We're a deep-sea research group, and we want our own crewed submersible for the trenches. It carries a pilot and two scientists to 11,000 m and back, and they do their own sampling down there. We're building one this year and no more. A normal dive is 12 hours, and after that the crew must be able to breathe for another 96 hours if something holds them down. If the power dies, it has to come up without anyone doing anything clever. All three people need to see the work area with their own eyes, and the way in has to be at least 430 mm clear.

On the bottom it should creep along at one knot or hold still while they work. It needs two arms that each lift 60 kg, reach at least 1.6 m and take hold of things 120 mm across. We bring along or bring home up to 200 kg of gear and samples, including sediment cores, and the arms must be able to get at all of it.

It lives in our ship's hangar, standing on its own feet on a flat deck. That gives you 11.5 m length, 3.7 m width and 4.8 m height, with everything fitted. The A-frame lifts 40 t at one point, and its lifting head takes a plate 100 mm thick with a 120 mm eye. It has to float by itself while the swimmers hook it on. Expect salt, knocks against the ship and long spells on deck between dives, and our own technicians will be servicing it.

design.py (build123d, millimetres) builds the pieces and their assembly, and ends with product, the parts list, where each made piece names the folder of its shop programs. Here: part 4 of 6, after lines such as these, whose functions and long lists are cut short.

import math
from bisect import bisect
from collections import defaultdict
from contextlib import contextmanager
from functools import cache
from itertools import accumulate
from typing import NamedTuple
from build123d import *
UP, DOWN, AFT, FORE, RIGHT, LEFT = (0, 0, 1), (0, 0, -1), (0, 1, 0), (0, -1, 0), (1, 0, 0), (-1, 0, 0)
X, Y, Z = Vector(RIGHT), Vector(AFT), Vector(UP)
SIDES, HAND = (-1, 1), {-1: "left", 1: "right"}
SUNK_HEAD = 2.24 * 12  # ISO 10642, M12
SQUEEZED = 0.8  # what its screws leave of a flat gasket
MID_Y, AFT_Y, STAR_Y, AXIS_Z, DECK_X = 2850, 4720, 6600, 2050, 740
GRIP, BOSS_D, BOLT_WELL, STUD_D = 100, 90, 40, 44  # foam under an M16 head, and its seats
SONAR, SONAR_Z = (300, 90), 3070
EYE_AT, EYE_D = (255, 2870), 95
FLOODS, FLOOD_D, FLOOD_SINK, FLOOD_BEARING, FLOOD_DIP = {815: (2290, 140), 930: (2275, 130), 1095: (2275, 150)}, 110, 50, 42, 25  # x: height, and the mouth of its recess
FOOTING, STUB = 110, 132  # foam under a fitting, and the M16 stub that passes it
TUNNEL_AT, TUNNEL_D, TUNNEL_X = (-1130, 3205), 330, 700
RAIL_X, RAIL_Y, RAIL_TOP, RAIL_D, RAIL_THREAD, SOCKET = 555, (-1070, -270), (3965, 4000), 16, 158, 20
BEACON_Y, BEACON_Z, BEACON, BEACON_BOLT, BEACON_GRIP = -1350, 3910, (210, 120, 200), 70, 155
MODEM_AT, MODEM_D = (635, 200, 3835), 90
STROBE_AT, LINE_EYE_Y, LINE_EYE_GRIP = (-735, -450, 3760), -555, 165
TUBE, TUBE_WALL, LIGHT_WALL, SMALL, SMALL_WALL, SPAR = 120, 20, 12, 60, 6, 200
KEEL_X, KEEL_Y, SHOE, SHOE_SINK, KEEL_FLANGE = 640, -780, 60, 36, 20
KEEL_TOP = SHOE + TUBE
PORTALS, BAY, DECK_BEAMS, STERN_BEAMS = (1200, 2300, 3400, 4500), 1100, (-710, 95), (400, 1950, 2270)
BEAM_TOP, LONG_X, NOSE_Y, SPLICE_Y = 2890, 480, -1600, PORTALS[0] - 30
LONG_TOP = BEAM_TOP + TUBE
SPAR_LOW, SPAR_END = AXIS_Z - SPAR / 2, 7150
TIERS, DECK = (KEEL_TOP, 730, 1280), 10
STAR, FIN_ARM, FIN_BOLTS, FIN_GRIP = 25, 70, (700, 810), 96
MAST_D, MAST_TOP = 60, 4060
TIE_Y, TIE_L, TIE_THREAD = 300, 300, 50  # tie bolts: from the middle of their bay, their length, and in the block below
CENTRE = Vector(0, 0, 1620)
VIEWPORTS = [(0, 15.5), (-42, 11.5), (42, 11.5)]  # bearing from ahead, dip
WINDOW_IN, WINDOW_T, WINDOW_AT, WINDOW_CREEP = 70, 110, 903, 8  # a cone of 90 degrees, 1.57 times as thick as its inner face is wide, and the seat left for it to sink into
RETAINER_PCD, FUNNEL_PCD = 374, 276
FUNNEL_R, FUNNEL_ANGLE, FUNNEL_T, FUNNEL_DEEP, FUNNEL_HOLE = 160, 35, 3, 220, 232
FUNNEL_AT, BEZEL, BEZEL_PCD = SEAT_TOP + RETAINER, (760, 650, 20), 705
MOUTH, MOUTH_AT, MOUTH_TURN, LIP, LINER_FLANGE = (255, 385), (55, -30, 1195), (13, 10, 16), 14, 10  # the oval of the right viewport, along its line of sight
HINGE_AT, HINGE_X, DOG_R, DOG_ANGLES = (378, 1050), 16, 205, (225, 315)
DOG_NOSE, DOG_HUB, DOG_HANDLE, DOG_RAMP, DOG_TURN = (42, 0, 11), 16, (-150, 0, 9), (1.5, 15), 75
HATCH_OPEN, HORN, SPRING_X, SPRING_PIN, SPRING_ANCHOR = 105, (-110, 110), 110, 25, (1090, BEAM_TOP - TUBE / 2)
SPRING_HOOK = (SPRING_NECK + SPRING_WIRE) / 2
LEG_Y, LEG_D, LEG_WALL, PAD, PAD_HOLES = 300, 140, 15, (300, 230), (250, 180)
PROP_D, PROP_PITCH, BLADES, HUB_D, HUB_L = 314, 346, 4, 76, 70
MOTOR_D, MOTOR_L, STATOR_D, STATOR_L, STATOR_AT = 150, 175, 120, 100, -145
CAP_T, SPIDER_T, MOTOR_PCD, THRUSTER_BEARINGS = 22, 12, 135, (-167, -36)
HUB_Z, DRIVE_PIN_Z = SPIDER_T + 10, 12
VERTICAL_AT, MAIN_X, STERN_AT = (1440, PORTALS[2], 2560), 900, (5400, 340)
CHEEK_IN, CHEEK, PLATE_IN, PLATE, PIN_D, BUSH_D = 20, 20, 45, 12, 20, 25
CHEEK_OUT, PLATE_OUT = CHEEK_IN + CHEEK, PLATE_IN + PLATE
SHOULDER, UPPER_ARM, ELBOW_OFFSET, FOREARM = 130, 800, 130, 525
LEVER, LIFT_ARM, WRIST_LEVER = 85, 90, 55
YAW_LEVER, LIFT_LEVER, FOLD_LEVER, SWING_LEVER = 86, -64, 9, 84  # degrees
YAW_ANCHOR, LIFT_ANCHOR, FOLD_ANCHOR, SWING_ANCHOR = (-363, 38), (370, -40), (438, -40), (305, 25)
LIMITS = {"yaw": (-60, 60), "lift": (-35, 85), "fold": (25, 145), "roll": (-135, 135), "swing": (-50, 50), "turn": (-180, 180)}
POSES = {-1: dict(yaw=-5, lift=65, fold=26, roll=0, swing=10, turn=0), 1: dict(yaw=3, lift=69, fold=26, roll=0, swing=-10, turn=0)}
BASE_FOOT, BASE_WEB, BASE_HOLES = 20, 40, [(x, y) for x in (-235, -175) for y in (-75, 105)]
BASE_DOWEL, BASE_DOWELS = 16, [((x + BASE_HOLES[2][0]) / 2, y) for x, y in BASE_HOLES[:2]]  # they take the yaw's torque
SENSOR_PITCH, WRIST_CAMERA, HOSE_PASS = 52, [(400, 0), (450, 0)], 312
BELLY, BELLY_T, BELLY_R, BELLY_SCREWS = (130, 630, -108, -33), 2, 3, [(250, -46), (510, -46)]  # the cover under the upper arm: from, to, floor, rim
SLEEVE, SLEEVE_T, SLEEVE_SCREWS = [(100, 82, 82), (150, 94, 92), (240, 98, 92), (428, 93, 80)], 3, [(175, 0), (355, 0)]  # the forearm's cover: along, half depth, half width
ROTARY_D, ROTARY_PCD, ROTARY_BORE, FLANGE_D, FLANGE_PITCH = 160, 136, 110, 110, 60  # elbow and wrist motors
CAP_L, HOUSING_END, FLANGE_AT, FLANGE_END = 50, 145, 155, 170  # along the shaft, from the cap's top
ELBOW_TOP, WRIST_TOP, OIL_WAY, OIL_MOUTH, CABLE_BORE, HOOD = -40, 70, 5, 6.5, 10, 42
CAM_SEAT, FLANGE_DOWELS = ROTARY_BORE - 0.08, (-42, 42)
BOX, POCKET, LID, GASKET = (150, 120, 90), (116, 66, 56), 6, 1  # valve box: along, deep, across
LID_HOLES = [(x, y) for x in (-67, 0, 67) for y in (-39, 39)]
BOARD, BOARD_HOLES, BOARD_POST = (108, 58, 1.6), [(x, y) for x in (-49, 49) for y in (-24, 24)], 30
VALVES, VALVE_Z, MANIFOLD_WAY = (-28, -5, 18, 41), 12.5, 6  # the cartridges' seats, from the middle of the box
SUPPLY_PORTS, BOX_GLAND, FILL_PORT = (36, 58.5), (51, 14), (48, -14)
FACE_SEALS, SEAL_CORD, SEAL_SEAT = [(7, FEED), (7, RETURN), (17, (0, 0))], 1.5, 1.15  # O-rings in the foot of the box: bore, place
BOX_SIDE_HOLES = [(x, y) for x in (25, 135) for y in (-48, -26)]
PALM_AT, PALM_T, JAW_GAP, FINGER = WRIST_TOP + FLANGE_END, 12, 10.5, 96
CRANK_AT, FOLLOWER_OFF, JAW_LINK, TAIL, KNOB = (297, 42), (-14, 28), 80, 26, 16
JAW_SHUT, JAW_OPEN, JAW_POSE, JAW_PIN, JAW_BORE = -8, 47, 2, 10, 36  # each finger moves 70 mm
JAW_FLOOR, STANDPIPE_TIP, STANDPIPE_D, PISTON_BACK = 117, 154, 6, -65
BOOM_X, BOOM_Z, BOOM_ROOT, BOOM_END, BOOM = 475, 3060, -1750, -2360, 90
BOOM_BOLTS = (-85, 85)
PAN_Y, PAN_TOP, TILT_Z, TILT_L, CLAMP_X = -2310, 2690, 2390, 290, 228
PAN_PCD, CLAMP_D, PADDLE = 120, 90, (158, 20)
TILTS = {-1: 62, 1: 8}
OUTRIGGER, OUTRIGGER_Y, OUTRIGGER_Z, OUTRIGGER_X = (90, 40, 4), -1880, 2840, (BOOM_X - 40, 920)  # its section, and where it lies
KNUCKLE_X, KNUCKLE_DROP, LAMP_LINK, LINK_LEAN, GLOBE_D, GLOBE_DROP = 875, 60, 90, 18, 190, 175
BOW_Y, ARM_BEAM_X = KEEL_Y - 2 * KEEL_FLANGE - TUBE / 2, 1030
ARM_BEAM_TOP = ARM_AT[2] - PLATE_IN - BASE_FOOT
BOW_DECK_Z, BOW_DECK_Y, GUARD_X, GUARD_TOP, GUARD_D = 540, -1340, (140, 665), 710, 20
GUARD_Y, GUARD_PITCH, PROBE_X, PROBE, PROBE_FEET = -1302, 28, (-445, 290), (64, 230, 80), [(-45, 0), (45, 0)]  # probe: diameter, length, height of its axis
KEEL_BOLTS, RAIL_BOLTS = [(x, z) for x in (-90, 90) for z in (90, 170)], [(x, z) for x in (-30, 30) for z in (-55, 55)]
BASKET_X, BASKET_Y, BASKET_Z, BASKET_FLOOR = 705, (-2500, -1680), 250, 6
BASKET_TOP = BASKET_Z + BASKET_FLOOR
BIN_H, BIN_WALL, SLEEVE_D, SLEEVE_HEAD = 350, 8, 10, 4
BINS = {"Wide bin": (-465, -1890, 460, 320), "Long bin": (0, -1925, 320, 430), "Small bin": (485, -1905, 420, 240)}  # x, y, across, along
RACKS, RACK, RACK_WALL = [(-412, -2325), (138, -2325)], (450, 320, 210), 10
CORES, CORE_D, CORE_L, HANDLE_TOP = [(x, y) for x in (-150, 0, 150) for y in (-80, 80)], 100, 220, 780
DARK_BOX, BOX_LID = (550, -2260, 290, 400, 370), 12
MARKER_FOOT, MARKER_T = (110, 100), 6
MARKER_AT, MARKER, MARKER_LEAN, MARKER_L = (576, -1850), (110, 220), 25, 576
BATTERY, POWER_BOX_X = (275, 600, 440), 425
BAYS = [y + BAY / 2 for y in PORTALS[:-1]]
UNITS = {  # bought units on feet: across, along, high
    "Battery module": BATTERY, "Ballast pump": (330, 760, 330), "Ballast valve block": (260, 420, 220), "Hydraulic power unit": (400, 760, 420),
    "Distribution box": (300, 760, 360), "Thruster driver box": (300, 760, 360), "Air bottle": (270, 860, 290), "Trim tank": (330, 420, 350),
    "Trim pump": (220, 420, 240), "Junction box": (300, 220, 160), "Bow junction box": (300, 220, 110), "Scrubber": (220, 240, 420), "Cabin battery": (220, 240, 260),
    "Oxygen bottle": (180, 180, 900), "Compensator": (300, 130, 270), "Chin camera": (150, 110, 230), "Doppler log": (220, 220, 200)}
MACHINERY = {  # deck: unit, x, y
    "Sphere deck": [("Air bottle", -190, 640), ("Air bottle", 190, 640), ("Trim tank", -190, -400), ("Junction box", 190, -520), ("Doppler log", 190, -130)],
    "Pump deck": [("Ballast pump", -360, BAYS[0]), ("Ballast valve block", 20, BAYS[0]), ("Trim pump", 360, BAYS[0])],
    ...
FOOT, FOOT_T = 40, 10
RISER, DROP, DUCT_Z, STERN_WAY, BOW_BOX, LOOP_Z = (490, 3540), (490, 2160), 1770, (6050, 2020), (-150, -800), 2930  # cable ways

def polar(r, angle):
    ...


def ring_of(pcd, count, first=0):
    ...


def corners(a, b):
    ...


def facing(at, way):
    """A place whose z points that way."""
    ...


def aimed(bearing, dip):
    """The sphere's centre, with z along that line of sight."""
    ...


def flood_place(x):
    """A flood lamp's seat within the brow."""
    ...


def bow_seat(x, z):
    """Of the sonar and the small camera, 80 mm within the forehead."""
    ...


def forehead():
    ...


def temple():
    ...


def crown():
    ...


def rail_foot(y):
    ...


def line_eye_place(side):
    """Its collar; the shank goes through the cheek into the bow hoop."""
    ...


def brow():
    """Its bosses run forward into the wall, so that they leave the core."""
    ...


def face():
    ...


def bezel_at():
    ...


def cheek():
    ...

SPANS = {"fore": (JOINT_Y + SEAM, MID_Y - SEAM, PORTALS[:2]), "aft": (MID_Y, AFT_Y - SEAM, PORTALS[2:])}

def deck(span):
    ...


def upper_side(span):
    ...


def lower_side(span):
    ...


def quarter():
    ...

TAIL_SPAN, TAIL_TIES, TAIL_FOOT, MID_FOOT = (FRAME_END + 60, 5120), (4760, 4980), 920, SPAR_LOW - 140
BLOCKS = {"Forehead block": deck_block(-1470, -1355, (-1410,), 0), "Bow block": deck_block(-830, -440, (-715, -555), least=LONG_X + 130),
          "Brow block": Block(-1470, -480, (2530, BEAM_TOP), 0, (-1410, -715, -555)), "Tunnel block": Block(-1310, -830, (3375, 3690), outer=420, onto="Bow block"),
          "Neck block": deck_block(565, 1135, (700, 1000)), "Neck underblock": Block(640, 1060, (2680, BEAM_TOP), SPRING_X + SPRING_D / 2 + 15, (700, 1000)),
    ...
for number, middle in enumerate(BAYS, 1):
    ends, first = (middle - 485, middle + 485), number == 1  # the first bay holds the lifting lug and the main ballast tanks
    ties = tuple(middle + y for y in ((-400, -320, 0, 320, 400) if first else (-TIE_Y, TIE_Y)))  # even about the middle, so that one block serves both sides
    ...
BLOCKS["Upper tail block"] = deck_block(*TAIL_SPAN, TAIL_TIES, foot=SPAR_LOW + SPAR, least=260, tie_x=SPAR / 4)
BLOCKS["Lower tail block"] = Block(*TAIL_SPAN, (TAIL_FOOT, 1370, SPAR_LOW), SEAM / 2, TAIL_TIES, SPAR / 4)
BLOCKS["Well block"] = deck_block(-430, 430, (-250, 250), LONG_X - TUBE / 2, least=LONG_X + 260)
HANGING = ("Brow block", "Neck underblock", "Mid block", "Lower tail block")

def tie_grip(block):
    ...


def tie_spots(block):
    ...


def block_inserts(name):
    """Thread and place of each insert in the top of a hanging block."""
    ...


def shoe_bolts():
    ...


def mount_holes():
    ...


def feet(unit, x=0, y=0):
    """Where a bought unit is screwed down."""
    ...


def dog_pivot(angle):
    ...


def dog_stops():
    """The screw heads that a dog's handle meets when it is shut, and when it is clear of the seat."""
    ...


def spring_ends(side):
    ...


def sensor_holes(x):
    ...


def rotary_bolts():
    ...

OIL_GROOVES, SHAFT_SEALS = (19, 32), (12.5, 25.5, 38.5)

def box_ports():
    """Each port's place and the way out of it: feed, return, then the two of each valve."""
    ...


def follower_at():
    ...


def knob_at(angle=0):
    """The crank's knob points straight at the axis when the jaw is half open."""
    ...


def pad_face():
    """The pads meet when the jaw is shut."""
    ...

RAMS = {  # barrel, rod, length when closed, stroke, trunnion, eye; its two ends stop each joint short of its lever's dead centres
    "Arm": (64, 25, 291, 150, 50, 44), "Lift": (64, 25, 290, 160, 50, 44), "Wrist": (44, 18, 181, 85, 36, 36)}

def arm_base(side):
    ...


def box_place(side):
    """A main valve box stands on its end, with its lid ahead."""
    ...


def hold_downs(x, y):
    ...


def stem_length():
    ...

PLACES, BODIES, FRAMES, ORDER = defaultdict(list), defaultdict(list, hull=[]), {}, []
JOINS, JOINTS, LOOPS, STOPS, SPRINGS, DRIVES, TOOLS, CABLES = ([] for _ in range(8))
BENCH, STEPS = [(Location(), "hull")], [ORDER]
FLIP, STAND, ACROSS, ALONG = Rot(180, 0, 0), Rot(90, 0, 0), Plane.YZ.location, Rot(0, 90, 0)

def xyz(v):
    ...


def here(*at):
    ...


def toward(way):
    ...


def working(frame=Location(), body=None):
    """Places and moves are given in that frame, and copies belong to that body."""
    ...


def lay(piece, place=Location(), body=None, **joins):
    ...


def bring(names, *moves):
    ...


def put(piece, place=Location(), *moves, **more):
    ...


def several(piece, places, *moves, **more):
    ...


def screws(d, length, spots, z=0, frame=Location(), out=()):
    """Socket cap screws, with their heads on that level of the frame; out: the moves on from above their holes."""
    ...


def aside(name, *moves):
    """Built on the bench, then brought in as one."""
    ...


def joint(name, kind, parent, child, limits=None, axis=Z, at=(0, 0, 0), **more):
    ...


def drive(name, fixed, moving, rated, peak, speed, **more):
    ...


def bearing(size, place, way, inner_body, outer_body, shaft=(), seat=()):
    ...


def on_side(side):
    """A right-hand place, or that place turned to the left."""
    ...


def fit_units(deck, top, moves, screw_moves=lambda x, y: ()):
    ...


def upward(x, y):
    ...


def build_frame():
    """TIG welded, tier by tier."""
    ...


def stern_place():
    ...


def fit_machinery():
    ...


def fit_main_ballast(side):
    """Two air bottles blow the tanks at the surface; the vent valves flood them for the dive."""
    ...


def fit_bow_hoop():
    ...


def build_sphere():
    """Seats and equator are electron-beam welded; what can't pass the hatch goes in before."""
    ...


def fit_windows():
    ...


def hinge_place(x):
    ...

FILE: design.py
def fit_hatch(lugs):
    dogs = {f"dog {k}": Pos(CENTRE) * dog_pivot(angle) for k, angle in enumerate(DOG_ANGLES, 1)}
    horn, anchor = spring_ends(0)
    put("Hatch seal", Pos(CENTRE), 700 * Z, rests="Hatch seat-1")
    with aside("hatch", 1000 * Z), working(body="hatch"):
        hatch = put("Hatch", Pos(CENTRE))
        arms = several("Hatch arm", [hinge_place(side * (HINGE_X + 10) - 10) for side in SIDES], 100 * Z, weld=hatch)
        put("Spring pin", Pos(horn) * ALONG, 400 * X, press=arms)
        stops = {name: screws(8, 12, [xyz(stop)[:2] for stop in dog_stops()], 0, pivot) for name, pivot in dogs.items()}
    put("Link pin", hinge_place(0), 220 * X, 700 * Z, press=lugs)
    put("Spring pin", Pos(anchor) * ALONG, 220 * X, 400 * Z, press=["Spring lug-1", "Spring lug-2"])
    for side in SIDES:
        start, end = spring_ends(side)
        way = (end - start).normalized()
        start, end = start - way * SPRING_HOOK, end + way * SPRING_HOOK
        spring = put("Hatch spring", Location(Plane(origin=start, x_dir=X.cross(way), z_dir=way)), side * 100 * X, 600 * X.cross(way))
        SPRINGS.append({"copy": spring, "from": ["hatch", xyz(start)], "to": ["hull", xyz(end)]})
    with working(hinge_place(0)):
        joint("hatch", "hinge", "hull", "hatch", (0, HATCH_OPEN), -Z, after=dict.fromkeys(dogs, DOG_TURN))
    STOPS.extend([{"joint": "hatch", "at": 0, "between": [hatch, "Hatch seat-1"]}, {"joint": "hatch", "at": HATCH_OPEN, "between": [arms[0], "Hatch seat-1"]}])
    for (name, pivot), port in zip(dogs.items(), VIEWPORTS[1:]):
        opening, out = spot(aimed(*port), 0, 0, WINDOW_AT - WINDOW_CREEP), spot(pivot, X) - pivot.position
        way_in = lambda x, z: (-60 * Z, opening - 300 * out - spot(pivot, x, 0, z + 60), 800 * out)
        with working(body="hatch"):
            dog = put("Hatch dog", pivot, *way_in(DOG_HANDLE[0] / 3, 6), body=name)
            washer = put("Wave washer", pivot * Pos(0, 0, 12.1), *way_in(0, 12))
            put("Screw M12x30", pivot * Pos(0, 0, 12.6), *way_in(0, 4))
        with working(pivot):
            joint(name, "hinge", "hatch", name, (0, DOG_TURN), holds_by=[washer, dog])
        STOPS.extend({"joint": name, "at": at, "between": [dog, stop]} for at, stop in zip((0, DOG_TURN), stops[name]))


def fit_blocks():
    """Blocks are bonded to each other, and inserts into them, with filled epoxy."""
    places = [(name, block, side, Pos(0, (block.y0 + block.y1) / 2, 0) * on_side(side)) for name, block in BLOCKS.items() for side in (SIDES if block.inner else (1,))]
    portals, fitted = [put("Portal block", Pos(0, y, MID_FOOT), -300 * Y, 1600 * X) for y in PORTALS[1:3]], {}
    fillers = {f"Mid block {k + 1}": [put("Web block", Pos(0, middle, BEAM_TOP), -300 * Z, 1600 * X), *portals[k:k + 1]] for k, middle in enumerate(BAYS)}
    for name, block, side, place in places:
        if name.startswith(HANGING):
            with working(place), aside("hanging block", (1400 if block.inner else 2600) * X):
                fitted[name, side] = put(name, glue=fillers.get(name, ()))
                for d, seat in block_inserts(name):
                    put(f"Foam insert M{d}", seat, 80 * Z, glue=fitted[name, side])
    put("Bow junction box", Pos(*BOW_BOX, BEAM_TOP), 900 * Z)
    screws(10, 40, feet("Bow junction box", *BOW_BOX), BEAM_TOP + FOOT_T, out=[900 * Z])
    for name, block, side, place in places:
        with working(place):
            if block.onto:
                way = 800 * X if block.inner else 800 * Z if block.heights[0] > LONG_TOP else 2600 * X
                fitted[name, side] = put(name, Location(), way, glue=fitted.get((block.onto, side)) or fitted[block.onto, 1])
            elif not name.startswith(HANGING):
                seat = block.heights[0] + tie_grip(block)
                fitted[name, side] = put(name, Location(), 1400 * Z)
                several("Tie washer", [Pos(*spot, seat) for spot in tie_spots(block)], 1300 * Z)
                screws(20, tie_grip(block) + 20 if name == "Well block" else TIE_L, tie_spots(block), seat, out=[1300 * Z])


def bolt_shell(panel, side=1):
    hand = lambda v: Vector(side * Vector(v).X, Vector(v).Y, Vector(v).Z)
    for at, out, length in panel.seats:
        screws(16, GRIP + 30, [(0, 0)], length + GRIP, facing(hand(at), hand(out)))


def fit_shell(name, panel, way, side=1):
    put(name, Location(), Vector(side * way.X, way.Y, way.Z))
    bolt_shell(panel, side)


@contextmanager
def dressed_shell(name, panel, way):
    """It gets its fittings on the bench, where their nuts can be reached."""
    with aside("dressed shell", way):
        yield put(name)
    bolt_shell(panel)


def back_up(seat):
    """The washer and nut within the skin."""
    with working(seat * Pos(0, 0, -FOOTING) * FLIP):
        put("Washer M16", Location(), 40 * Z)
        put("Nut M16", Pos(0, 0, 3), 40 * Z)


def bolt_through(piece, seat):
    with working(seat):
        put(piece, Location(), 400 * Z)
    back_up(seat)


def fit_fin():
    put("Fin", Location(), 1200 * Z)
    with working(Pos(0, STAR / 2) * ALONG):
        for z in FIN_BOLTS:
            for turn in (Location(), FLIP):
                with working(Pos(-z, 0) * turn):
                    put("Washer M12", Pos(0, 0, FIN_GRIP / 2), 40 * Z)
            screws(12, 120, [(-z, 0)], FIN_GRIP / 2 + 2.5)
            put("Nut M12", Pos(-z, 0) * FLIP * Pos(0, 0, FIN_GRIP / 2 + 2.5), -40 * Z)


def fit_beacon():
    wide, _, high = BEACON
    with working(Pos(0, BEACON_Y, BEACON_Z)):
        with aside("beacon", 100 * Z):
            sole = put("Beacon plate")
            sides = several("Beacon side", [Pos(side * (wide / 2 - 10) - 6, 0, high / 2) * ACROSS for side in SIDES], 100 * Z, weld=sole)
            put("Beacon plate", Pos(0, 0, high - 12), 50 * Z, weld=sides)
            put("Transponder", Pos(0, 0, 12), 16 * Z, -150 * Y)
        with working(FLIP):
            bolts = [(side * BEACON_BOLT, 0) for side in SIDES]
            several("Washer M16", [Pos(*spot, BEACON_GRIP) for spot in bolts], 40 * Z)
            screws(16, BEACON_GRIP + 15, bolts, BEACON_GRIP + 3)


def fit_hand_rail(side):
    seats = [Pos(side * RAIL_X, y, rail_foot(y)) for y in RAIL_Y]
    with aside("hand rail", 400 * Z):
        put("Hand rail", Pos(side * RAIL_X, 0, 0))
        for piece, z in (("Nut M16", 3), ("Washer M16", 0)):
            several(piece, [seat * Pos(0, 0, z) for seat in seats], -160 * Z)
    for seat in seats:
        back_up(seat)


def fit_skin():
    for side in SIDES:
        fit_shell(f"{HAND[side].title()} quarter", quarter(), 1700 * X, side)
    with working(facing((0, STAR_Y + STAR + 2, AXIS_Z), AFT)):
        put("Tail cone", Location(), 700 * Z)
        screws(16, GRIP + 30, [(0, 0)], SPAR_END + 20 + GRIP - STAR_Y - STAR - 2)
    for angle in range(45, 360, 90):
        with working(Pos(0, STAR_Y, AXIS_Z) * Rot(0, angle, 0)):
            fit_fin()
    for span in SPANS:
        for side in SIDES:
            fit_shell(f"{HAND[side].title()} {span} bilge", lower_side(span), 1000 * X, side)
            fit_shell(f"{HAND[side].title()} {span} topside", upper_side(span), 1000 * X, side)
        fit_shell(f"{span.title()} deck", deck(span), 1300 * Z)
    port = aimed(*VIEWPORTS[0])
    with dressed_shell("Face panel", face(), spot(port, 0, 0, 1200) - CENTRE) as panel, working(port):
        several("Foam insert M6", [Pos(*hole, bezel_at()) for hole in ring_of(BEZEL_PCD, 4, 45)], 150 * Z, glue=panel)
    for side in SIDES:
        fit_shell(f"{HAND[side].title()} cheek", cheek(), Vector(1300, -1100, -330), side)
        put("Line eye", line_eye_place(side), side * 250 * X)
    with dressed_shell("Brow", brow(), -2500 * Y):
        for side in SIDES:
            for x in FLOODS:
                bolt_through("Flood lamp", flood_place(side * x))
    for side in SIDES:
        fit_shell(f"{HAND[side].title()} temple", temple(), 1100 * X, side)
    with dressed_shell("Forehead", forehead(), -900 * Y):
        bolt_through("Sonar", bow_seat(0, SONAR_Z))
        bolt_through("Bow camera", bow_seat(*EYE_AT))
        fit_beacon()
    with dressed_shell("Crown", crown(), 700 * Z):
        bolt_through("Strobe", Pos(STROBE_AT))
        for side in SIDES:
            fit_hand_rail(side)
            seat = Pos(side * MODEM_AT[0], *MODEM_AT[1:])
            bolt_through("Modem", seat)
            put("Modem cone", seat * Pos(0, 0, 100), 300 * Z)
    put("Antenna", Pos(0, PORTALS[0], MAST_TOP + 12), 100 * Z)


def fit_funnels():
    holes = ring_of(FUNNEL_PCD, 4, 45)
    with working(aimed(*VIEWPORTS[0])):
        put("Centre funnel", Pos(0, 0, FUNNEL_AT + FUNNEL_T), 900 * Z)
        screws(6, 12, holes, FUNNEL_AT + FUNNEL_T)
        put("Viewport bezel", Pos(0, 0, bezel_at()), 700 * Z)
        screws(6, 35, ring_of(BEZEL_PCD, 4, 45), bezel_at() + BEZEL[2])
    for side, port in zip(SIDES, VIEWPORTS[1:]):
        with working(aimed(*port)):
            put(f"{HAND[side].title()} funnel", Location(), 900 * Z)
            screws(6, 20, holes, FUNNEL_AT + LINER_FLANGE)

def fit_thruster(name, place, *moves):
    """Oil-filled brushless motor, 6 kW at 1500 rpm, on the propeller's shaft; at a standstill its 38 N m give 930 rpm and 1.3 kN."""
    low, high = THRUSTER_BEARINGS
    with working(place):
        with aside("thruster", *moves):
            housing = put("Motor housing")
            stator = put("Thruster stator", Pos(0, 0, STATOR_AT), 160 * Z, glue=housing)
            with aside("rotor", 200 * Z):
                shaft = put("Motor shaft", body=name)
                rotor = put("Thruster rotor", Pos(0, 0, STATOR_AT), -150 * Z, body=name, glue=shaft)
                bearing(6205, Pos(0, 0, low), -30 * Z, name, "hull", shaft)
                with aside("motor cap", 170 * Z):
                    cap = put("Motor cap")
                    bearing(6205, Pos(0, 0, high), -30 * Z, name, "hull", shaft, cap)
                    put("O-ring 115x3", Pos(0, 0, -29), -20 * Z)
                put("Thruster seal", Pos(0, 0, -12), 150 * Z, press=cap)
            with aside("duct", 140 * Z):
                liner = put("Duct liner", Pos(0, 0, SPIDER_T))
                put("Thruster spider", Location(), -30 * Z, weld=liner)
                put("Nozzle", Pos(0, 0, SPIDER_T), 150 * Z, glue=liner)
            screws(6, 45, ring_of(MOTOR_PCD, 4, 45), SPIDER_T)
            propeller = put("Propeller", Pos(0, 0, HUB_Z), 140 * Z, body=name)
            put("Dowel 8x70", Pos(-35, 0, HUB_Z + DRIVE_PIN_Z) * ALONG, 76 * X, 130 * Z, body=name, press=propeller)
            put("Lock nut", Pos(0, 0, HUB_Z + HUB_L), 60 * Z, body=name)
            put("Motor connector", Pos(0, 0, -CAP_T - MOTOR_L) * FLIP, -40 * Z)
        screws(12, 30, mount_holes(), SPIDER_T)
        joint(name, "hinge", "hull", name)
        drive(name, stator, rotor, 38, 60, 9000)
        FRAMES[name] = BENCH[-1][0]


def fit_outer_thrusters():
    for side in SIDES:
        fit_thruster(f"{HAND[side]} main propeller", Location(Plane(origin=(side * MAIN_X, STAR_Y + STAR, AXIS_Z), x_dir=side * X, z_dir=AFT)), 900 * X)
        fit_thruster(f"{HAND[side]} vertical propeller", Pos(side * VERTICAL_AT[0], *VERTICAL_AT[1:]) * on_side(side), 600 * X)
    fit_thruster("stern propeller", stern_place(), 2700 * X)


def pocket_floor():
    return Pos(BOX[0] / 2, BOX[1] / 2 - POCKET[2], 0) * Rot(-90, 0, 0)


def fit_valve_box(valves):
    """In the box's own frame: servo valves and their driver board, in oil. A main box has its compensator on the bow deck, and a forearm's on its lid."""
    forearm = valves < len(VALVES)
    put("Valve box")
    with working(pocket_floor()):
        for kind, seats in (("Servo valve", VALVES[:valves]), ("Valve blank", VALVES[valves:])):
            if seats:
                several(kind, [Pos(x, -VALVE_Z) for x in seats], 110 * Z)
        several("Board post", [Pos(*hole) for hole in BOARD_HOLES], 70 * Z)
        put("Valve board", Pos(0, 0, BOARD_POST), 40 * Z)
        screws(3, 6, BOARD_HOLES, BOARD_POST + BOARD[2])
        put("Box gasket", Pos(0, 0, POCKET[2]), 20 * Z)
        with working(Pos(0, 0, POCKET[2] + SQUEEZED * GASKET)):
            put("Forearm lid" if forearm else "Box lid", Location(), 20 * Z)
            screws(5, 16, LID_HOLES, LID)
            if forearm:
                put("Lid compensator", Pos(0, 0, LID), 30 * Z)
    put("Gland M12", facing((BOX[0], *BOX_GLAND), RIGHT), 30 * X)
    if forearm:
        for at, out in (*box_ports()[:2], *box_ports()[2 + 2 * valves:], (Vector(BOX[0], *FILL_PORT), X)):
            put("Port plug", facing(at, out), 30 * out)
    for bore, at in FACE_SEALS:
        put(f"O-ring {bore}x{SEAL_CORD}", facing((SEAL_SEAT / 2, *at), RIGHT), -20 * X)


def fit_rotary_motor(name, shaft, fixed, turning, fixed_body, turning_body, rating):
    """A hydraulic motor built up over its shaft, which is already in place; z runs from the distributor to the flange."""
    elbow = "roll" in name
    locating, floating = ("NUP1010", "NJ1007") if elbow else (6010, 6007)  # the elbow's rollers carry the whole moment of the fold
    with working(fixed, fixed_body), aside("motor housing", -170 * Z):
        housing = put("Elbow housing" if elbow else "Rotary housing")
        put("Rotary seal", Pos(0, 0, 135), 30 * Z, press=housing)
        bearing(locating, Pos(0, 0, 113), -90 * Z, turning_body, fixed_body, shaft, housing)
    with working(turning, turning_body):
        put("Shaft key", Location(), 7 * Y, -120 * Z)
        rotor = put("Motor rotor", Location(), -120 * Z)
        put("Shaft nut", Pos(0, 0, 63), -80 * Z)
    with working(fixed, fixed_body):
        stator = put("Cam ring", Pos(0, 0, CAP_L + 8), -120 * Z, press=housing)
        bearing(floating, Pos(0, 0, 44), -60 * Z, turning_body, fixed_body, shaft)
        for z in SHAFT_SEALS[::-1]:
            put("O-ring 31x2.5", Pos(0, 0, z), -50 * Z, body=turning_body)
        with aside("distributor", -70 * Z):
            cap = put("Elbow distributor" if elbow else "Distributor", Rot(0, 0, 180 * elbow))
            put("O-ring 106x2.5", Pos(0, 0, CAP_L + 3.8), 20 * Z)
            put("Ring sensor", Location(), -20 * Z, glue=cap)
    drive(name, stator, rotor, *rating)


def fit_fork(cheek, place, onto, way):
    return several(cheek, [place * Pos(0, 0, z) for z in (CHEEK_IN, -CHEEK_OUT)], way, weld=onto)


def fit_bushes(plates, *xs):
    for x in xs:
        for held, turn, up in zip(plates, (Location(), FLIP), (Z, -Z)):
            put("Hinge bush", Pos(x, 0, 0) * turn * Pos(0, 0, PLATE_IN), -20 * up, (150 if x == max(xs) else -150) * X, press=held)


def fit_ram(name, kind, anchor_link, anchor, lever_link, lever, cheeks, rating):
    """A cylinder, pinned by its rod to the lever. Links are (body, frame)."""
    start, end = anchor_link[1] * Pos(*anchor), (lever_link[1] * Pos(*lever)).position
    span, (closed, stroke) = end - start.position, RAMS[kind][2:4]
    FRAMES[name] = Location(Plane(origin=start.position, x_dir=span, z_dir=(start * Pos(Z)).position - start.position)) * (FLIP if name.endswith(("lift", "swing")) else Location())  # ports inward
    with working(FRAMES[name]):
        barrel, ram = bring([lay(f"{kind} cylinder barrel", body=f"{name} barrel"), lay(f"{kind} cylinder rod", Pos(span.length, 0), f"{name} rod")], -120 * X)
        put("Lever pin", Pos(span.length, 0), 150 * Z, body=lever_link[0], press=cheeks)
        joint(f"{name} trunnion", "hinge", anchor_link[0], f"{name} barrel")
        joint(f"{name} stroke", "slide", f"{name} barrel", f"{name} rod", [round(closed + out - span.length, 1) for out in (0, stroke)], X)
        LOOPS.append({"between": [f"{name} rod", lever_link[0]], "at": xyz(here(span.length, 0, 0)), "axis": xyz(toward(Z))})
    drive(name, barrel, ram, *rating)


def pin_hinge(x, anchor, cheeks, plates, cheek_body, side=1):
    """In the plates' frame: the pivot, the cylinder's anchor and the angle sensor."""
    put("Link pin", Pos(x, 0), 200 * Z, body=cheek_body, press=cheeks)
    put("Link pin", Pos(*anchor), 200 * Z, press=plates)
    with working(Location() if side > 0 else FLIP):
        put("Joint sensor", Pos(x, 0, PLATE_OUT), 100 * Z)
        screws(5, 16, sensor_holes(x), PLATE_OUT + 4)


def fit_jaw(hand, shaft):
    """In the hand's frame. A piston turns two cranks; a link beside each keeps its finger parallel."""
    knob, piston_body = CRANK_AT[0] + knob_at(JAW_POSE)[0], f"{hand} jaw piston"
    put("Standpipe", Pos(WRIST_TOP + JAW_FLOOR, 0) * ALONG, 80 * X, glue=shaft)  # retaining compound, as for its bush
    with working(Pos(knob - 28, 0) * ALONG, piston_body), aside("piston", 80 * Z):
        piston = put("Jaw piston")
        put("Standpipe bush", Pos(0, 0, PISTON_BACK), -30 * Z, glue=piston)
        put("O-ring 32x2.5", Pos(0, 0, -58.2), -20 * Z)
    with aside("palm", 90 * X):
        palm = put("Palm disc", Pos(PALM_AT, 0) * ALONG)
        plates = several("Palm plate", [Pos(0, 0, z) for z in (JAW_GAP, -JAW_GAP - PLATE)], 50 * X, weld=palm)
        put("Rod seal", Pos(PALM_AT - 6, 0) * ALONG, -30 * X, press=palm)
        put("O-ring 32x2.5", Pos(PALM_AT - 3.8, 0) * ALONG, -20 * X)
    screws(8, 25, corners(FLANGE_PITCH, FLANGE_PITCH), PALM_T, Pos(PALM_AT, 0) * ALONG)
    put("Jaw crosshead", Pos(knob, 0), 90 * X, body=piston_body)
    joint(f"{hand} jaw", "slide", f"{hand} hand", piston_body, [round(knob_at(end)[0] - knob_at(JAW_POSE)[0], 2) for end in (JAW_SHUT, JAW_OPEN)], X, (knob, 0, 0))
    drive(f"{hand} jaw", shaft, piston, 16500, 20500, 5)
    for k, turn in enumerate((Location(), FLIP), 1):
        crank, link, finger = (f"{hand} {part} {k}" for part in ("crank", "link", "finger"))
        roots, reach = (CRANK_AT, follower_at()), Vector(polar(JAW_LINK, JAW_POSE))
        with working(turn):
            for piece, body, root in zip(("Jaw crank", "Jaw link"), (crank, link), roots):
                put(piece, Pos(*root, -10) * Rot(0, 0, JAW_POSE), 120 * Y, body=body)
                put("Jaw pin", Pos(*root, -22.5), 100 * Z, press=plates)
                joint(body, "hinge", f"{hand} hand", body, at=root)
            LOOPS.append({"between": [piston_body, crank], "type": "slot", "at": xyz(here(Vector(CRANK_AT) + knob_at(JAW_POSE))), "axis": xyz(toward(Z)), "along": xyz(toward(Y))})
            with working(Pos(Vector(CRANK_AT) + reach), finger):
                with aside("finger", 150 * X):
                    pad = put("Finger pad", Pos(56, pad_face() + PLATE) * STAND)
                    blades = several("Finger plate", [Pos(0, 0, z) for z in (-FINGER / 2, -JAW_GAP - PLATE, JAW_GAP, FINGER / 2 - PLATE)], 50 * Y, weld=pad)
                several("Finger pin", [Pos(*at, -FINGER / 2) for at in ((0, 0), FOLLOWER_OFF)], 120 * Z, press=blades)
                joint(finger, "hinge", crank, finger)
                LOOPS.append({"between": [finger, link], "at": xyz(here(FOLLOWER_OFF)), "axis": xyz(toward(Z))})
    TOOLS.append({"on": pad, "at": xyz(here(CRANK_AT[0] + JAW_LINK + 56, 0, 0)), "payload_kg": 60})


def arm_links(side):
    """Each link's body and frame."""
    pose, base = POSES[side], arm_base(side)
    turret = base * Rot(0, 0, pose["yaw"])
    shoulder = turret * Pos(SHOULDER, 0) * STAND
    upper = shoulder * Rot(0, 0, pose["lift"])
    elbow = upper * Pos(UPPER_ARM, 0) * Rot(0, 0, pose["fold"] - 180)
    fore = elbow * Pos(0, ELBOW_OFFSET) * Rot(pose["roll"], 0, 0)
    wrist = fore * Pos(FOREARM, 0) * Rot(0, 0, pose["swing"])
    frames = {"turret": turret, "upper arm": upper, "elbow": elbow, "forearm": fore, "wrist": wrist, "hand": wrist * Rot(pose["turn"], 0, 0)}
    return {"base": ("hull", base), "shoulder": (f"{HAND[side]} turret", shoulder), **{name: (f"{HAND[side]} {name}", frame) for name, frame in frames.items()}}


def fit_arm(side):
    """Seven functions at 21 MPa, built from the jaw inward. A cylinder is rated for its worst lever in the whole range, and its peak is at mid-stroke.
    Lift: 41.2 kN pushing, on 44 to 89 mm. Yaw and fold: 30.9 kN pulling, on 37.4 to 83 mm. Swing: 11.5 kN pulling, on 29.8 to 53 mm."""
    hand, links = HAND[side], arm_links(side)
    base, turret, shoulder, upper, elbow, fore, wrist, palm = (links[name] for name in ("base", "turret", "shoulder", "upper arm", "elbow", "forearm", "wrist", "hand"))
    at = lambda link, place=Location(): working(link[1] * place, link[0])
    way = lambda link, move: (link[1] * Pos(move)).position - link[1].position
    for name, parent, child, axis in (("yaw", base, turret, Z), ("lift", shoulder, upper, Z), ("fold", upper, elbow, Z), ("roll", elbow, fore, X), ("swing", fore, wrist, Z), ("turn", wrist, palm, X)):
        with at(child):
            joint(f"{hand} {name}", "hinge", parent[0], child[0], [end - POSES[side][name] for end in LIMITS[name]], axis)
    elbow_top, wrist_top, box = Pos(0, ELBOW_OFFSET) * Pos(ELBOW_TOP, 0) * ALONG, Pos(WRIST_TOP, 0) * ALONG, Pos(ELBOW_TOP + FLANGE_END, 0)
    with aside("arm", Vector(side * 700, 0, 0)):
        with at(base):
            foot = put("Base foot", Pos(0, 0, -PLATE_IN - BASE_FOOT))
            web = put("Base web", Pos(-260, -16) * STAND, 100 * Z, weld=foot)
            base_plates = [put("Base top", Pos(0, 0, PLATE_IN), 50 * Z, weld=web), foot]
            fit_bushes(base_plates, 0)
        with aside("turret", way(base, 500 * X + 200 * Y)):
            with at(turret):
                decks = several("Turret deck", [Pos(0, 0, z) for z in (CHEEK_IN, -CHEEK_OUT)])
            with at(shoulder):
                cheeks = fit_fork("Shoulder cheek", Location(), decks, 100 * X)
            fit_ram(f"{hand} yaw", "Arm", base, YAW_ANCHOR, turret, polar(LEVER, YAW_LEVER), decks, (1150, 2400, 20))
            fit_ram(f"{hand} lift", "Lift", upper, LIFT_ANCHOR, shoulder, polar(LIFT_ARM, LIFT_LEVER), cheeks, (1800, 3600, 20))
        with at(base):
            pin_hinge(0, YAW_ANCHOR, decks, base_plates, turret[0])
        with aside("upper arm", way(upper, 400 * X + 130 * Y)):
            with at(upper):
                spine = put("Upper arm spine", Pos(UPPER_ARM / 2, 60) * STAND)
                plates = [put("Upper arm plate", Pos(0, 0, z), math.copysign(50, z) * Z, weld=spine) for z in (PLATE_IN, -PLATE_OUT)]
                fit_bushes(plates, 0, UPPER_ARM)
            with aside("forearm", way(upper, -400 * Y)):
                with at(fore, box):
                    fit_valve_box(3)
                with at(fore):
                    with working(Pos(ELBOW_TOP, 0) * ALONG), aside("elbow shaft", -60 * Z):
                        shaft = put("Elbow shaft")
                        several("Dowel 8x24", [Pos(0, y, FLANGE_AT + 1) for y in FLANGE_DOWELS], 40 * Z, press=shaft)
                    screws(8, 25, corners(FLANGE_PITCH, FLANGE_PITCH), FLANGE_END - FLANGE_AT, box * Rot(0, -90, 0))
                fit_rotary_motor(f"{hand} roll", shaft, elbow[1] * elbow_top, fore[1] * Pos(ELBOW_TOP, 0) * ALONG, elbow[0], fore[0], (500, 600, 30))
                with at(elbow):
                    with aside("elbow yoke", -150 * Y):
                        elbow_cheeks = fit_fork("Elbow cheek", Location(), put("Elbow yoke", elbow_top * Pos(0, 0, -CHEEK)), 50 * X)
                    put("Elbow end cap", elbow_top * Pos(0, 0, -CHEEK) * FLIP, -50 * X)
                    screws(8, 90, rotary_bolts(), CHEEK + 8, elbow_top * FLIP)
                    put("Gland M16", elbow_top * FLIP * Pos(0, 0, CHEEK + HOOD), -30 * X)
                fit_ram(f"{hand} fold", "Arm", upper, FOLD_ANCHOR, elbow, polar(LEVER, FOLD_LEVER), elbow_cheeks, (1150, 2400, 20))
                with at(fore):
                    fore_plates = []
                    for z, turn, up in ((PLATE_IN, Location(), Z), (-PLATE_OUT, FLIP, -Z)):
                        with aside("forearm plate", 120 * up):
                            fore_plates.append(put("Forearm plate", Pos(0, 0, z)))
                            put("Hinge bush", Pos(FOREARM, 0) * turn * Pos(0, 0, PLATE_IN), -30 * up, press=fore_plates[-1])
                        screws(8, 25, [(x, y * up.Z) for x, y in BOX_SIDE_HOLES], PLATE_OUT, box * turn)
                with aside("hand", way(fore, 25 * X), way(fore, 300 * Y)):
                    with at(palm):
                        shaft = put("Wrist shaft", wrist_top)
                    fit_rotary_motor(f"{hand} turn", shaft, wrist[1] * wrist_top, palm[1] * wrist_top, wrist[0], palm[0], (180, 300, 90))  # its valve gives it 10 MPa
                    with at(palm):
                        fit_jaw(hand, shaft)
                    with at(wrist):
                        with aside("wrist fork", -50 * X):
                            wrist_cheeks = fit_fork("Wrist cheek", Location(), put("Wrist plate", wrist_top * Pos(0, 0, -CHEEK)), -50 * X)
                        screws(8, 90, rotary_bolts(), CHEEK, wrist_top * FLIP)
                    fit_ram(f"{hand} swing", "Wrist", fore, SWING_ANCHOR, wrist, polar(WRIST_LEVER, SWING_LEVER), wrist_cheeks, (340, 600, 30))
                with at(fore):
                    pin_hinge(FOREARM, SWING_ANCHOR, wrist_cheeks, fore_plates, wrist[0], side)
                    if side < 0:
                        put("Wrist camera", Pos(0, 0, PLATE_OUT), 100 * Z)
                        screws(8, 20, WRIST_CAMERA, PLATE_OUT + 8)
            with at(upper):
                pin_hinge(UPPER_ARM, FOLD_ANCHOR, elbow_cheeks, plates, elbow[0], side)
        with at(upper):
            pin_hinge(0, LIFT_ANCHOR, cheeks, plates, turret[0], side)
            put("Upper arm cover", Pos(0, BELLY[2]) * Rot(-90, 0, 0), Vector(-200, -25), -100 * Y)
            for turn, up in ((Location(), 1), (FLIP, -1)):
                screws(5, 12, [(x, up * y) for x, y in BELLY_SCREWS], PLATE_OUT + BELLY_T, turn)
        for turn in (Location(), FLIP):
            with at(fore, turn):
                put("Forearm cover", Location(), 180 * Z)
                screws(5, 16, SLEEVE_SCREWS, PLATE_OUT + 8, out=[40 * Z])
    with at(base):
        several("Dowel 16x40", [Pos(*hole, -PLATE_IN - BASE_FOOT - TUBE_WALL) for hole in BASE_DOWELS], 50 * Z, press="Arm beam-1")
        screws(12, 35, BASE_HOLES, -PLATE_IN)


def tilt_place(side):
    return Pos(side * BOOM_X, PAN_Y, TILT_Z) * Rot(90 + TILTS[side], 0, 0)


def knuckle_place():
    return Pos(KNUCKLE_X, OUTRIGGER_Y, OUTRIGGER_Z - OUTRIGGER[1] / 2 - KNUCKLE_DROP) * STAND


def globe_lamp_place():
    return knuckle_place() * Rot(0, 0, LINK_LEAN) * Pos(0, -LAMP_LINK) * Rot(0, 0, 4 - LINK_LEAN)


def fit_boom(side):
    pan, tilt = f"{HAND[side]} pan", f"{HAND[side]} tilt"
    with working(Pos(side * BOOM_X, 0, 0)):
        root = Pos(0, BOOM_ROOT, BOOM_Z) * STAND
        with aside("boom", -400 * Y):
            foot = put("Boom foot", root)
            boom = put("Boom", Pos(0, 0, BOOM_Z), -50 * Y, weld=foot)
            put("Boom gusset", Pos(-side * BOOM / 2, BOOM_ROOT - 12, BOOM_Z + 26) * (Rot(0, 0, 180) if side > 0 else FLIP) * Pos(0, 0, -6), 100 * Z, weld=[foot, boom])
            put("Boom cap", Pos(0, BOOM_END, BOOM_Z) * STAND, -50 * Y, weld=boom)
            post = put("Pan post", Pos(0, PAN_Y, PAN_TOP + 12), -50 * Z, weld=boom)
            put("Pan flange", Pos(0, PAN_Y, PAN_TOP), -50 * Z, weld=post)
            if side > 0:
                leg = put("Outrigger post", Pos(0, OUTRIGGER_Y, OUTRIGGER_Z + OUTRIGGER[1] / 2), -100 * Z, weld=boom)
                with working(Pos(-BOOM_X, 0, 0)):
                    shelf = put("Outrigger", Pos(OUTRIGGER_X[0], OUTRIGGER_Y, OUTRIGGER_Z) * ACROSS, -100 * Z, weld=leg)
                    put("Lamp hanger", knuckle_place(), -100 * Z, weld=shelf)
        screws(16, 160, [(x, 0) for x in BOOM_BOLTS], 12, root)
        put("Dome lamp", Pos(0, BOOM_END - 12, BOOM_Z) * STAND, -50 * Y)
    if side > 0:
        put("Lamp link", knuckle_place() * Rot(0, 0, LINK_LEAN) * Pos(0, 0, -PLATE), -150 * Z)
        screws(12, 25, [(0, 0)], PLATE, knuckle_place())
        with working(globe_lamp_place()):
            bring([lay("Globe lamp"), lay("Lamp globe", facing((0, -GLOBE_DROP, PLATE / 2), FORE))], -100 * Y)
            screws(12, 25, [(0, 0)], PLATE)
    head = Pos(side * BOOM_X, PAN_Y, PAN_TOP)
    with aside("camera head", -30 * Z, -700 * Y):
        case, neck, shaft = bring([lay("Pan case", head), lay("Tilt case", head * Pos(0, 0, TILT_Z - PAN_TOP), pan), lay("Tilt shaft", tilt_place(side), tilt)])
        for end in SIDES:
            with working(tilt_place(side) * on_side(end) * Pos(0, 0, 20), tilt):
                clamp = put("Camera clamp", Location(), 60 * Z)
                screws(8, 25, [(PADDLE[0], y * PADDLE[1]) for y in SIDES], 12)
                put("Spot lamp" if end == side else "Camera", Pos(CLAMP_X, 0, 6), 260 * Z, clamp=clamp)
                screws(6, 30, [(0, 0)], 17, Pos(CLAMP_X + CLAMP_D / 2 + 25, 0, 6) * Rot(-90, 0, 0))
    for end in SIDES:
        screws(8, 25, [spot for spot in ring_of(PAN_PCD, 4, 45) if spot[0] * end > 0], 12, head, [end * 80 * X, -300 * Y])
    joint(pan, "hinge", "hull", pan, (-90, 90), at=head.position)
    joint(tilt, "hinge", pan, tilt, (-30 - TILTS[side], 90 - TILTS[side]), X, tilt_place(side).position)
    drive(pan, case, neck, 40, 60, 20, brake=True)
    drive(tilt, neck, shaft, 40, 60, 20, brake=True)


def fit_bow_frame():
    top, front = BOW_DECK_Z + DECK, BOW_DECK_Y + SMALL / 2
    with aside("bow frame", -1200 * Y):
        arm_beam = put("Arm beam", Pos(0, BOW_Y, ARM_BEAM_TOP - TUBE / 2))
        posts = several("Bow post", [Pos(side * KEEL_X, BOW_Y, 0) for side in SIDES], -50 * Z, weld=arm_beam)
        for side, post in zip(SIDES, posts):
            put("Post flange", Pos(side * KEEL_X, KEEL_Y - KEEL_FLANGE, 0) * STAND, 100 * Y, weld=post)
        bearers = [put("Deck bearer", Pos(side * KEEL_X, BOW_Y - TUBE / 2, BOW_DECK_Z - SMALL / 2) * STAND, -50 * Y, weld=post) for side, post in zip(SIDES, posts)]
        bar = put("Front bar", Pos(-BASKET_X, front, BOW_DECK_Z - SMALL / 2) * ALONG, -50 * Y, weld=bearers)
        sheet = put("Bow deck", Pos(0, 0, BOW_DECK_Z), 250 * Z, weld=[bar, *bearers])
        for side in SIDES:
            post = put("Guard post", Pos(side * GUARD_X[1], GUARD_Y, top), 200 * Z, weld=sheet)
            several("Guard", [Pos(0, GUARD_Y + end * GUARD_PITCH / 2, top) * on_side(side) for end in SIDES], 200 * Z, weld=[sheet, post])
        for x in PROBE_X:
            put("Water probe", Pos(x, GUARD_Y, top), -200 * Y)
            with working(Pos(x, GUARD_Y, top + FOOT_T + 4)):
                several("Screw M10x20", [Pos(*spot) for spot in PROBE_FEET], 22 * Z, -100 * Y)
        fit_units(MACHINERY["Bow deck"], top, upward)
        for side in SIDES:
            with working(box_place(side)):
                with aside("valve box", 400 * X):
                    fit_valve_box(4)
                screws(8, 20, corners(FLANGE_PITCH, FLANGE_PITCH), DECK, Rot(0, -90, 0))
                put("Gland M16", facing((-DECK, 0, 0), LEFT), -30 * X)
    for side in SIDES:
        screws(16, 40, KEEL_BOLTS, 2 * KEEL_FLANGE, Pos(side * KEEL_X, KEEL_Y, 0) * STAND)


def hold_down():
    several("Floor sleeve", [Pos(*spot) for spot in hold_downs(0, 0)], 500 * Z)
    screws(6, 20, hold_downs(0, 0), 10 + SLEEVE_HEAD, out=[500 * Z])


def fit_basket():
    flanges = [Pos(side * KEEL_X, BOW_Y - TUBE / 2, BASKET_Z - SMALL / 2) * STAND for side in SIDES]
    with aside("basket", -1700 * Y), working(Pos(0, 0, BASKET_Z - SMALL / 2)):
        bar = put("Front bar", Pos(-BASKET_X, BASKET_Y[0] + SMALL / 2) * ALONG)
        rails = several("Basket rail", [Pos(side * KEEL_X, BOW_Y - TUBE / 2 - 12) * STAND for side in SIDES], 50 * Y, weld=bar)
        for flange, rail in zip(flanges, rails):
            put("Rail flange", Pos(0, 0, SMALL / 2 - BASKET_Z) * flange, 50 * Y, weld=rail)
        bars = several("Basket bar", [Pos(SMALL / 2 - KEEL_X, y) * ALONG for y in (BASKET_Y[1] - SMALL / 2, sum(BASKET_Y) / 2 - 60)], 150 * Z, weld=rails)
        put("Basket floor", Pos(0, 0, SMALL / 2), 100 * Z, weld=[bar, *rails, *bars])
    for flange in flanges:
        screws(12, 30, RAIL_BOLTS, 12, flange)
    floors = {}
    for name, (x, y, *_) in BINS.items():  # hot-gas welded polypropylene
        with working(Pos(x, y, BASKET_TOP)):
            with aside("bin", 600 * Z):
                floors[name] = put(f"{name} floor")
                put(f"{name} rim", Pos(0, 0, BIN_H - 10), 50 * Z, weld=put(f"{name} wall", Pos(0, 0, 10), 50 * Z, weld=floors[name]))
            hold_down()
    for x, y in RACKS:
        wide, deep, high = RACK
        with working(Pos(x, y, BASKET_TOP)):
            with aside("rack", 600 * Z):
                sole = put("Rack floor")
                walls = several("Rack front", [Pos(0, end * (deep - RACK_WALL) / 2 + RACK_WALL / 2, high / 2) * STAND for end in SIDES], 50 * Z, weld=sole)
                ends = several("Rack side", [Pos(end * (wide - RACK_WALL) / 2 - RACK_WALL / 2, 0, high / 2) * ACROSS for end in SIDES], 250 * Z, weld=[sole, *walls])
                put("Rack top", Pos(0, 0, high - RACK_WALL), 50 * Z, weld=walls + ends)
            hold_down()
            for spot in CORES:
                with aside("push core", 600 * Z), working(Pos(*spot, RACK_WALL)):
                    put("Core cap", Pos(0, 0, CORE_L), 40 * Z, glue=put("Core tube", rests=sole))  # solvent cement
                    put("Core flap", Pos(0, 0, CORE_L + 30), 20 * Z)
                    with aside("core handle", 80 * Z):
                        stem = put("Core stem", Pos(0, 0, CORE_L - 10))
                        put("Core grip", Pos(-55, 0, CORE_L + stem_length()) * ALONG, 30 * Z, weld=stem)
                        put("Nut M12", Pos(0, 0, CORE_L + 30 + 2 * SQUEEZED), -70 * Z)
    x, y, _, deep, high = DARK_BOX
    with working(Pos(x, y, BASKET_TOP)):
        with aside("sample box", 600 * Z):
            wall = put("Sample box", Pos(0, 0, 10), 40 * Z, weld=put("Sample box floor"))
            with working(Pos(0, -deep / 2, 270) * STAND):
                with aside("box handle", 60 * Z):
                    put("Box handle")
                    for piece, z in (("Nut M10", 2), ("Washer M10", 0)):
                        several(piece, [Pos(side * 50, 0, z) for side in SIDES], -50 * Z)
                for piece, z in (("Washer M10", -20), ("Nut M10", -22)):
                    several(piece, [Pos(side * 50, 0, z) * FLIP for side in SIDES], -30 * Z)
            put("Box cleat", Pos(0, -deep / 2, 80) * STAND, -60 * Y)
            screws(8, 30, [(side * 90, 0) for side in SIDES], 12, Pos(0, -deep / 2, 80) * STAND)
        hold_down()
        with aside("box lid", 200 * Z):
            lid = put("Sample box lid", Pos(0, 0, high - BOX_LID), rests=wall)
            put("Lid spigot", Pos(0, 0, high - 2 * BOX_LID), -30 * Z, weld=lid)
    with aside("marker", 600 * Z), working(Pos(*MARKER_AT, BASKET_TOP + 10)):
        sinker = put("Marker foot", rests=floors["Small bin"])
        put("Marker", Pos(0, MARKER_T / 2, MARKER_FOOT[1]) * STAND * Rot(0, 0, MARKER_LEAN), 50 * Z, weld=sinker)


def build():
    build_frame()
    fit_machinery()
    pads = [Pos(side * KEEL_X, end * LEG_Y, KEEL_TOP) for side in SIDES for end in SIDES]
    several("Sphere cushion", [pad * Pos(0, 0, 20) for pad in pads], 300 * Z)
    with aside("sphere", 2 * Z, -2800 * Y):
        lugs = build_sphere()
    for pad in pads:
        screws(16, 50, corners(*PAD_HOLES), 0, pad * FLIP)
    fit_hatch(lugs)
    fit_windows()
    for side in SIDES:
        put("Skid", Pos(side * KEEL_X, 0, 0), -100 * Z)
        several("Skid screw", [Pos(side * KEEL_X, y, (SHOE_SINK - SUNK_HEAD) / 2) * FLIP for y in shoe_bolts()], -100 * Z)
    fit_thruster("bow propeller", Location(Plane(origin=(LONG_X + TUBE / 2, *TUNNEL_AT), x_dir=UP, z_dir=RIGHT)), 1200 * Z)
    fit_bow_hoop()
    fit_blocks()
    for side in SIDES:
        fit_main_ballast(side)
    fit_skin()
    fit_funnels()
    fit_outer_thrusters()
    fit_bow_frame()
    for side in SIDES:
        fit_arm(side)
        fit_boom(side)
    fit_basket()
    lay_cables()


def copies(name, piece):
    return [place * piece for place in PLACES[name]]


# ---------------------------------------------------------------- cables and hoses
# Their ties, edge guards and hose fittings are left out

def cable(d, *points, finish="black rubber", bend=3.5):
    """From end to end through corners, which are rounded; a point is a place on the hull, or (body, place)."""
    points = [point if isinstance(point[0], str) else ("hull", point) for point in map(tuple, points)]
    bodies, spots = [body for body, _ in points], [Vector(at) for _, at in points]
    legs = [b - a for a, b in zip(spots, spots[1:])]
    ways = [leg.normalized() for leg in legs]
    free = [leg.length * (0.9 if k in (0, len(legs) - 1) else 0.48) for k, leg in enumerate(legs)]
    through = [(bodies[0], spots[0], ways[0])]
    for k in range(1, len(legs)):
        back = min(max(bend * d * math.tan(math.radians(ways[k - 1].get_angle(ways[k]) / 2)), 2 * d), free[k - 1], free[k])
        through += [(bodies[k], spots[k] - ways[k - 1] * back, ways[k - 1]), (bodies[k], spots[k] + ways[k] * back, ways[k])]
    through.append((bodies[-1], spots[-1], ways[-1]))
    CABLES.append({"d": d, "finish": finish, "through": [[body, xyz(at), xyz(way)] for body, at, way in through]})


def spot(frame, *at):
    return (frame * Pos(*at)).position


def gland(name, x=0, end=1, z=0.5):
    """A place on the front or aft end of a unit; x from its middle, z as a share of its height."""
    deck, (_, at_x, at_y) = next((deck, unit) for deck, units in MACHINERY.items() for unit in units if unit[0] == name)
    _, along, high = UNITS[name]
    return Vector(at_x + x, at_y + end * (along / 2 - (8 if "box" in name or "block" in name else 0)), (TIERS[2] if deck == "Power shelf" else KEEL_TOP) + DECK + high * z)


def plug(thruster, out=0):
    return spot(FRAMES[thruster], 0, 0, -CAP_T - MOTOR_L - 50 - out)


def lay_power():
    face, columns = BAYS[2] - BATTERY[1] / 2 + 8, [x for _, x, _ in MACHINERY["Battery shelf"]]
    for k, top in enumerate(TIERS):
        z, x, y = top + 250, RISER[0] + 32 * (k - 1), RISER[1]
        for a, b in zip(columns, columns[1:]):
            cable(18, (a + 60, face, z), (a + 60, face - 90, z), (b - 60, face - 90, z), (b - 60, face, z), finish="orange rubber")
        end = gland("Distribution box", x - POWER_BOX_X - 60, 1, 0.3 + 0.2 * k)
        cable(24, (x, face, z), *([(x, y, z), (x, y, end.Z)] if k < 2 else [(x, y, z)]), (end.X, end.Y + 120, end.Z), end, finish="orange rubber")
    for load, x, z, d in (("Thruster driver box", -100, 0.2, 24), ("Hydraulic power unit", -100, 0.6, 18)):
        start, end = gland("Distribution box", x, -1, z), gland(load, 90 * (d > 20), -1, 0.2 if d > 20 else 0.16)
        cable(d, start, start - 8 * d * Y, (end.X, start.Y - 8 * d, end.Z), end, finish="orange rubber")
    for load, x, d in (("Ballast pump", 40, 18), ("Trim pump", 100, 12)):
        start, end = gland("Distribution box", x, -1, 0.45), gland(load, 0, 1, 0.52)
        over = math.copysign(DROP[0], end.X)
        cable(d, start, *([(start.X, 2270, start.Z), (over, 2270, start.Z), (over, DROP[1] + 16, 1330)] if over < 0 else [(over, DROP[1] + 16, start.Z)]), (over, DROP[1] + 16, 580), (over, 2340, 500),
              (end.X, 2340, end.Z), end, finish="orange rubber")
    aft = PORTALS[3] + 90
    for side in SIDES:
        name, x = f"{HAND[side]} main propeller", side * 500
        start = gland("Thruster driver box", 40 * side, 1, 0.8)
        cable(20, start, start + 130 * Y, (x, 3600, DUCT_Z), (x, aft, DUCT_Z), (x, aft, AXIS_Z), (side * 640, 4900, 1980), (side * 640, 5780, 1980), (side * 560, *STERN_WAY),
              (side * MAIN_X, *STERN_WAY), plug(name, 120), plug(name))
        name, y = f"{HAND[side]} vertical propeller", PORTALS[2] - 36
        start = gland("Thruster driver box", 100 * side, 1, 0.35)
        cable(20, start, start + 82 * Y, (side * 790, start.Y + 82, start.Z), (side * 790, y, 1600),
              (side * 790, y, 2350), (side * 790, y + 17, 2526), (side * 1310, PORTALS[2], 2505), (side * 1290, PORTALS[2], 2220), plug(name, 93), plug(name))
    start = gland("Thruster driver box", 0, 1, 0.62)
    cable(20, start, start + 150 * Y, (-110, 3600, DUCT_Z), (-110, aft, DUCT_Z), (-110, aft, 590), (-110, 5180, 590), (-320, 5280, 450), plug("stern propeller", 130), plug("stern propeller"))
    start = gland("Thruster driver box", 15, -1, 0.7)
    cable(20, start, *trunk(-385, start), (-385, -470, 2985), (200, -470, 2985), (200, TUNNEL_AT[0], 2950), (200, *TUNNEL_AT), plug("bow propeller"))


def trunk(x, start):
    """From the power shelf forward over the ballast tank, and up beside the hatch."""
    return [(x, 2340, start.Z), (x, 2200, DUCT_Z), (x, PORTALS[0], DUCT_Z), (x, PORTALS[0], 2600), (x, 570, 2600), (x, 570, 2950)]
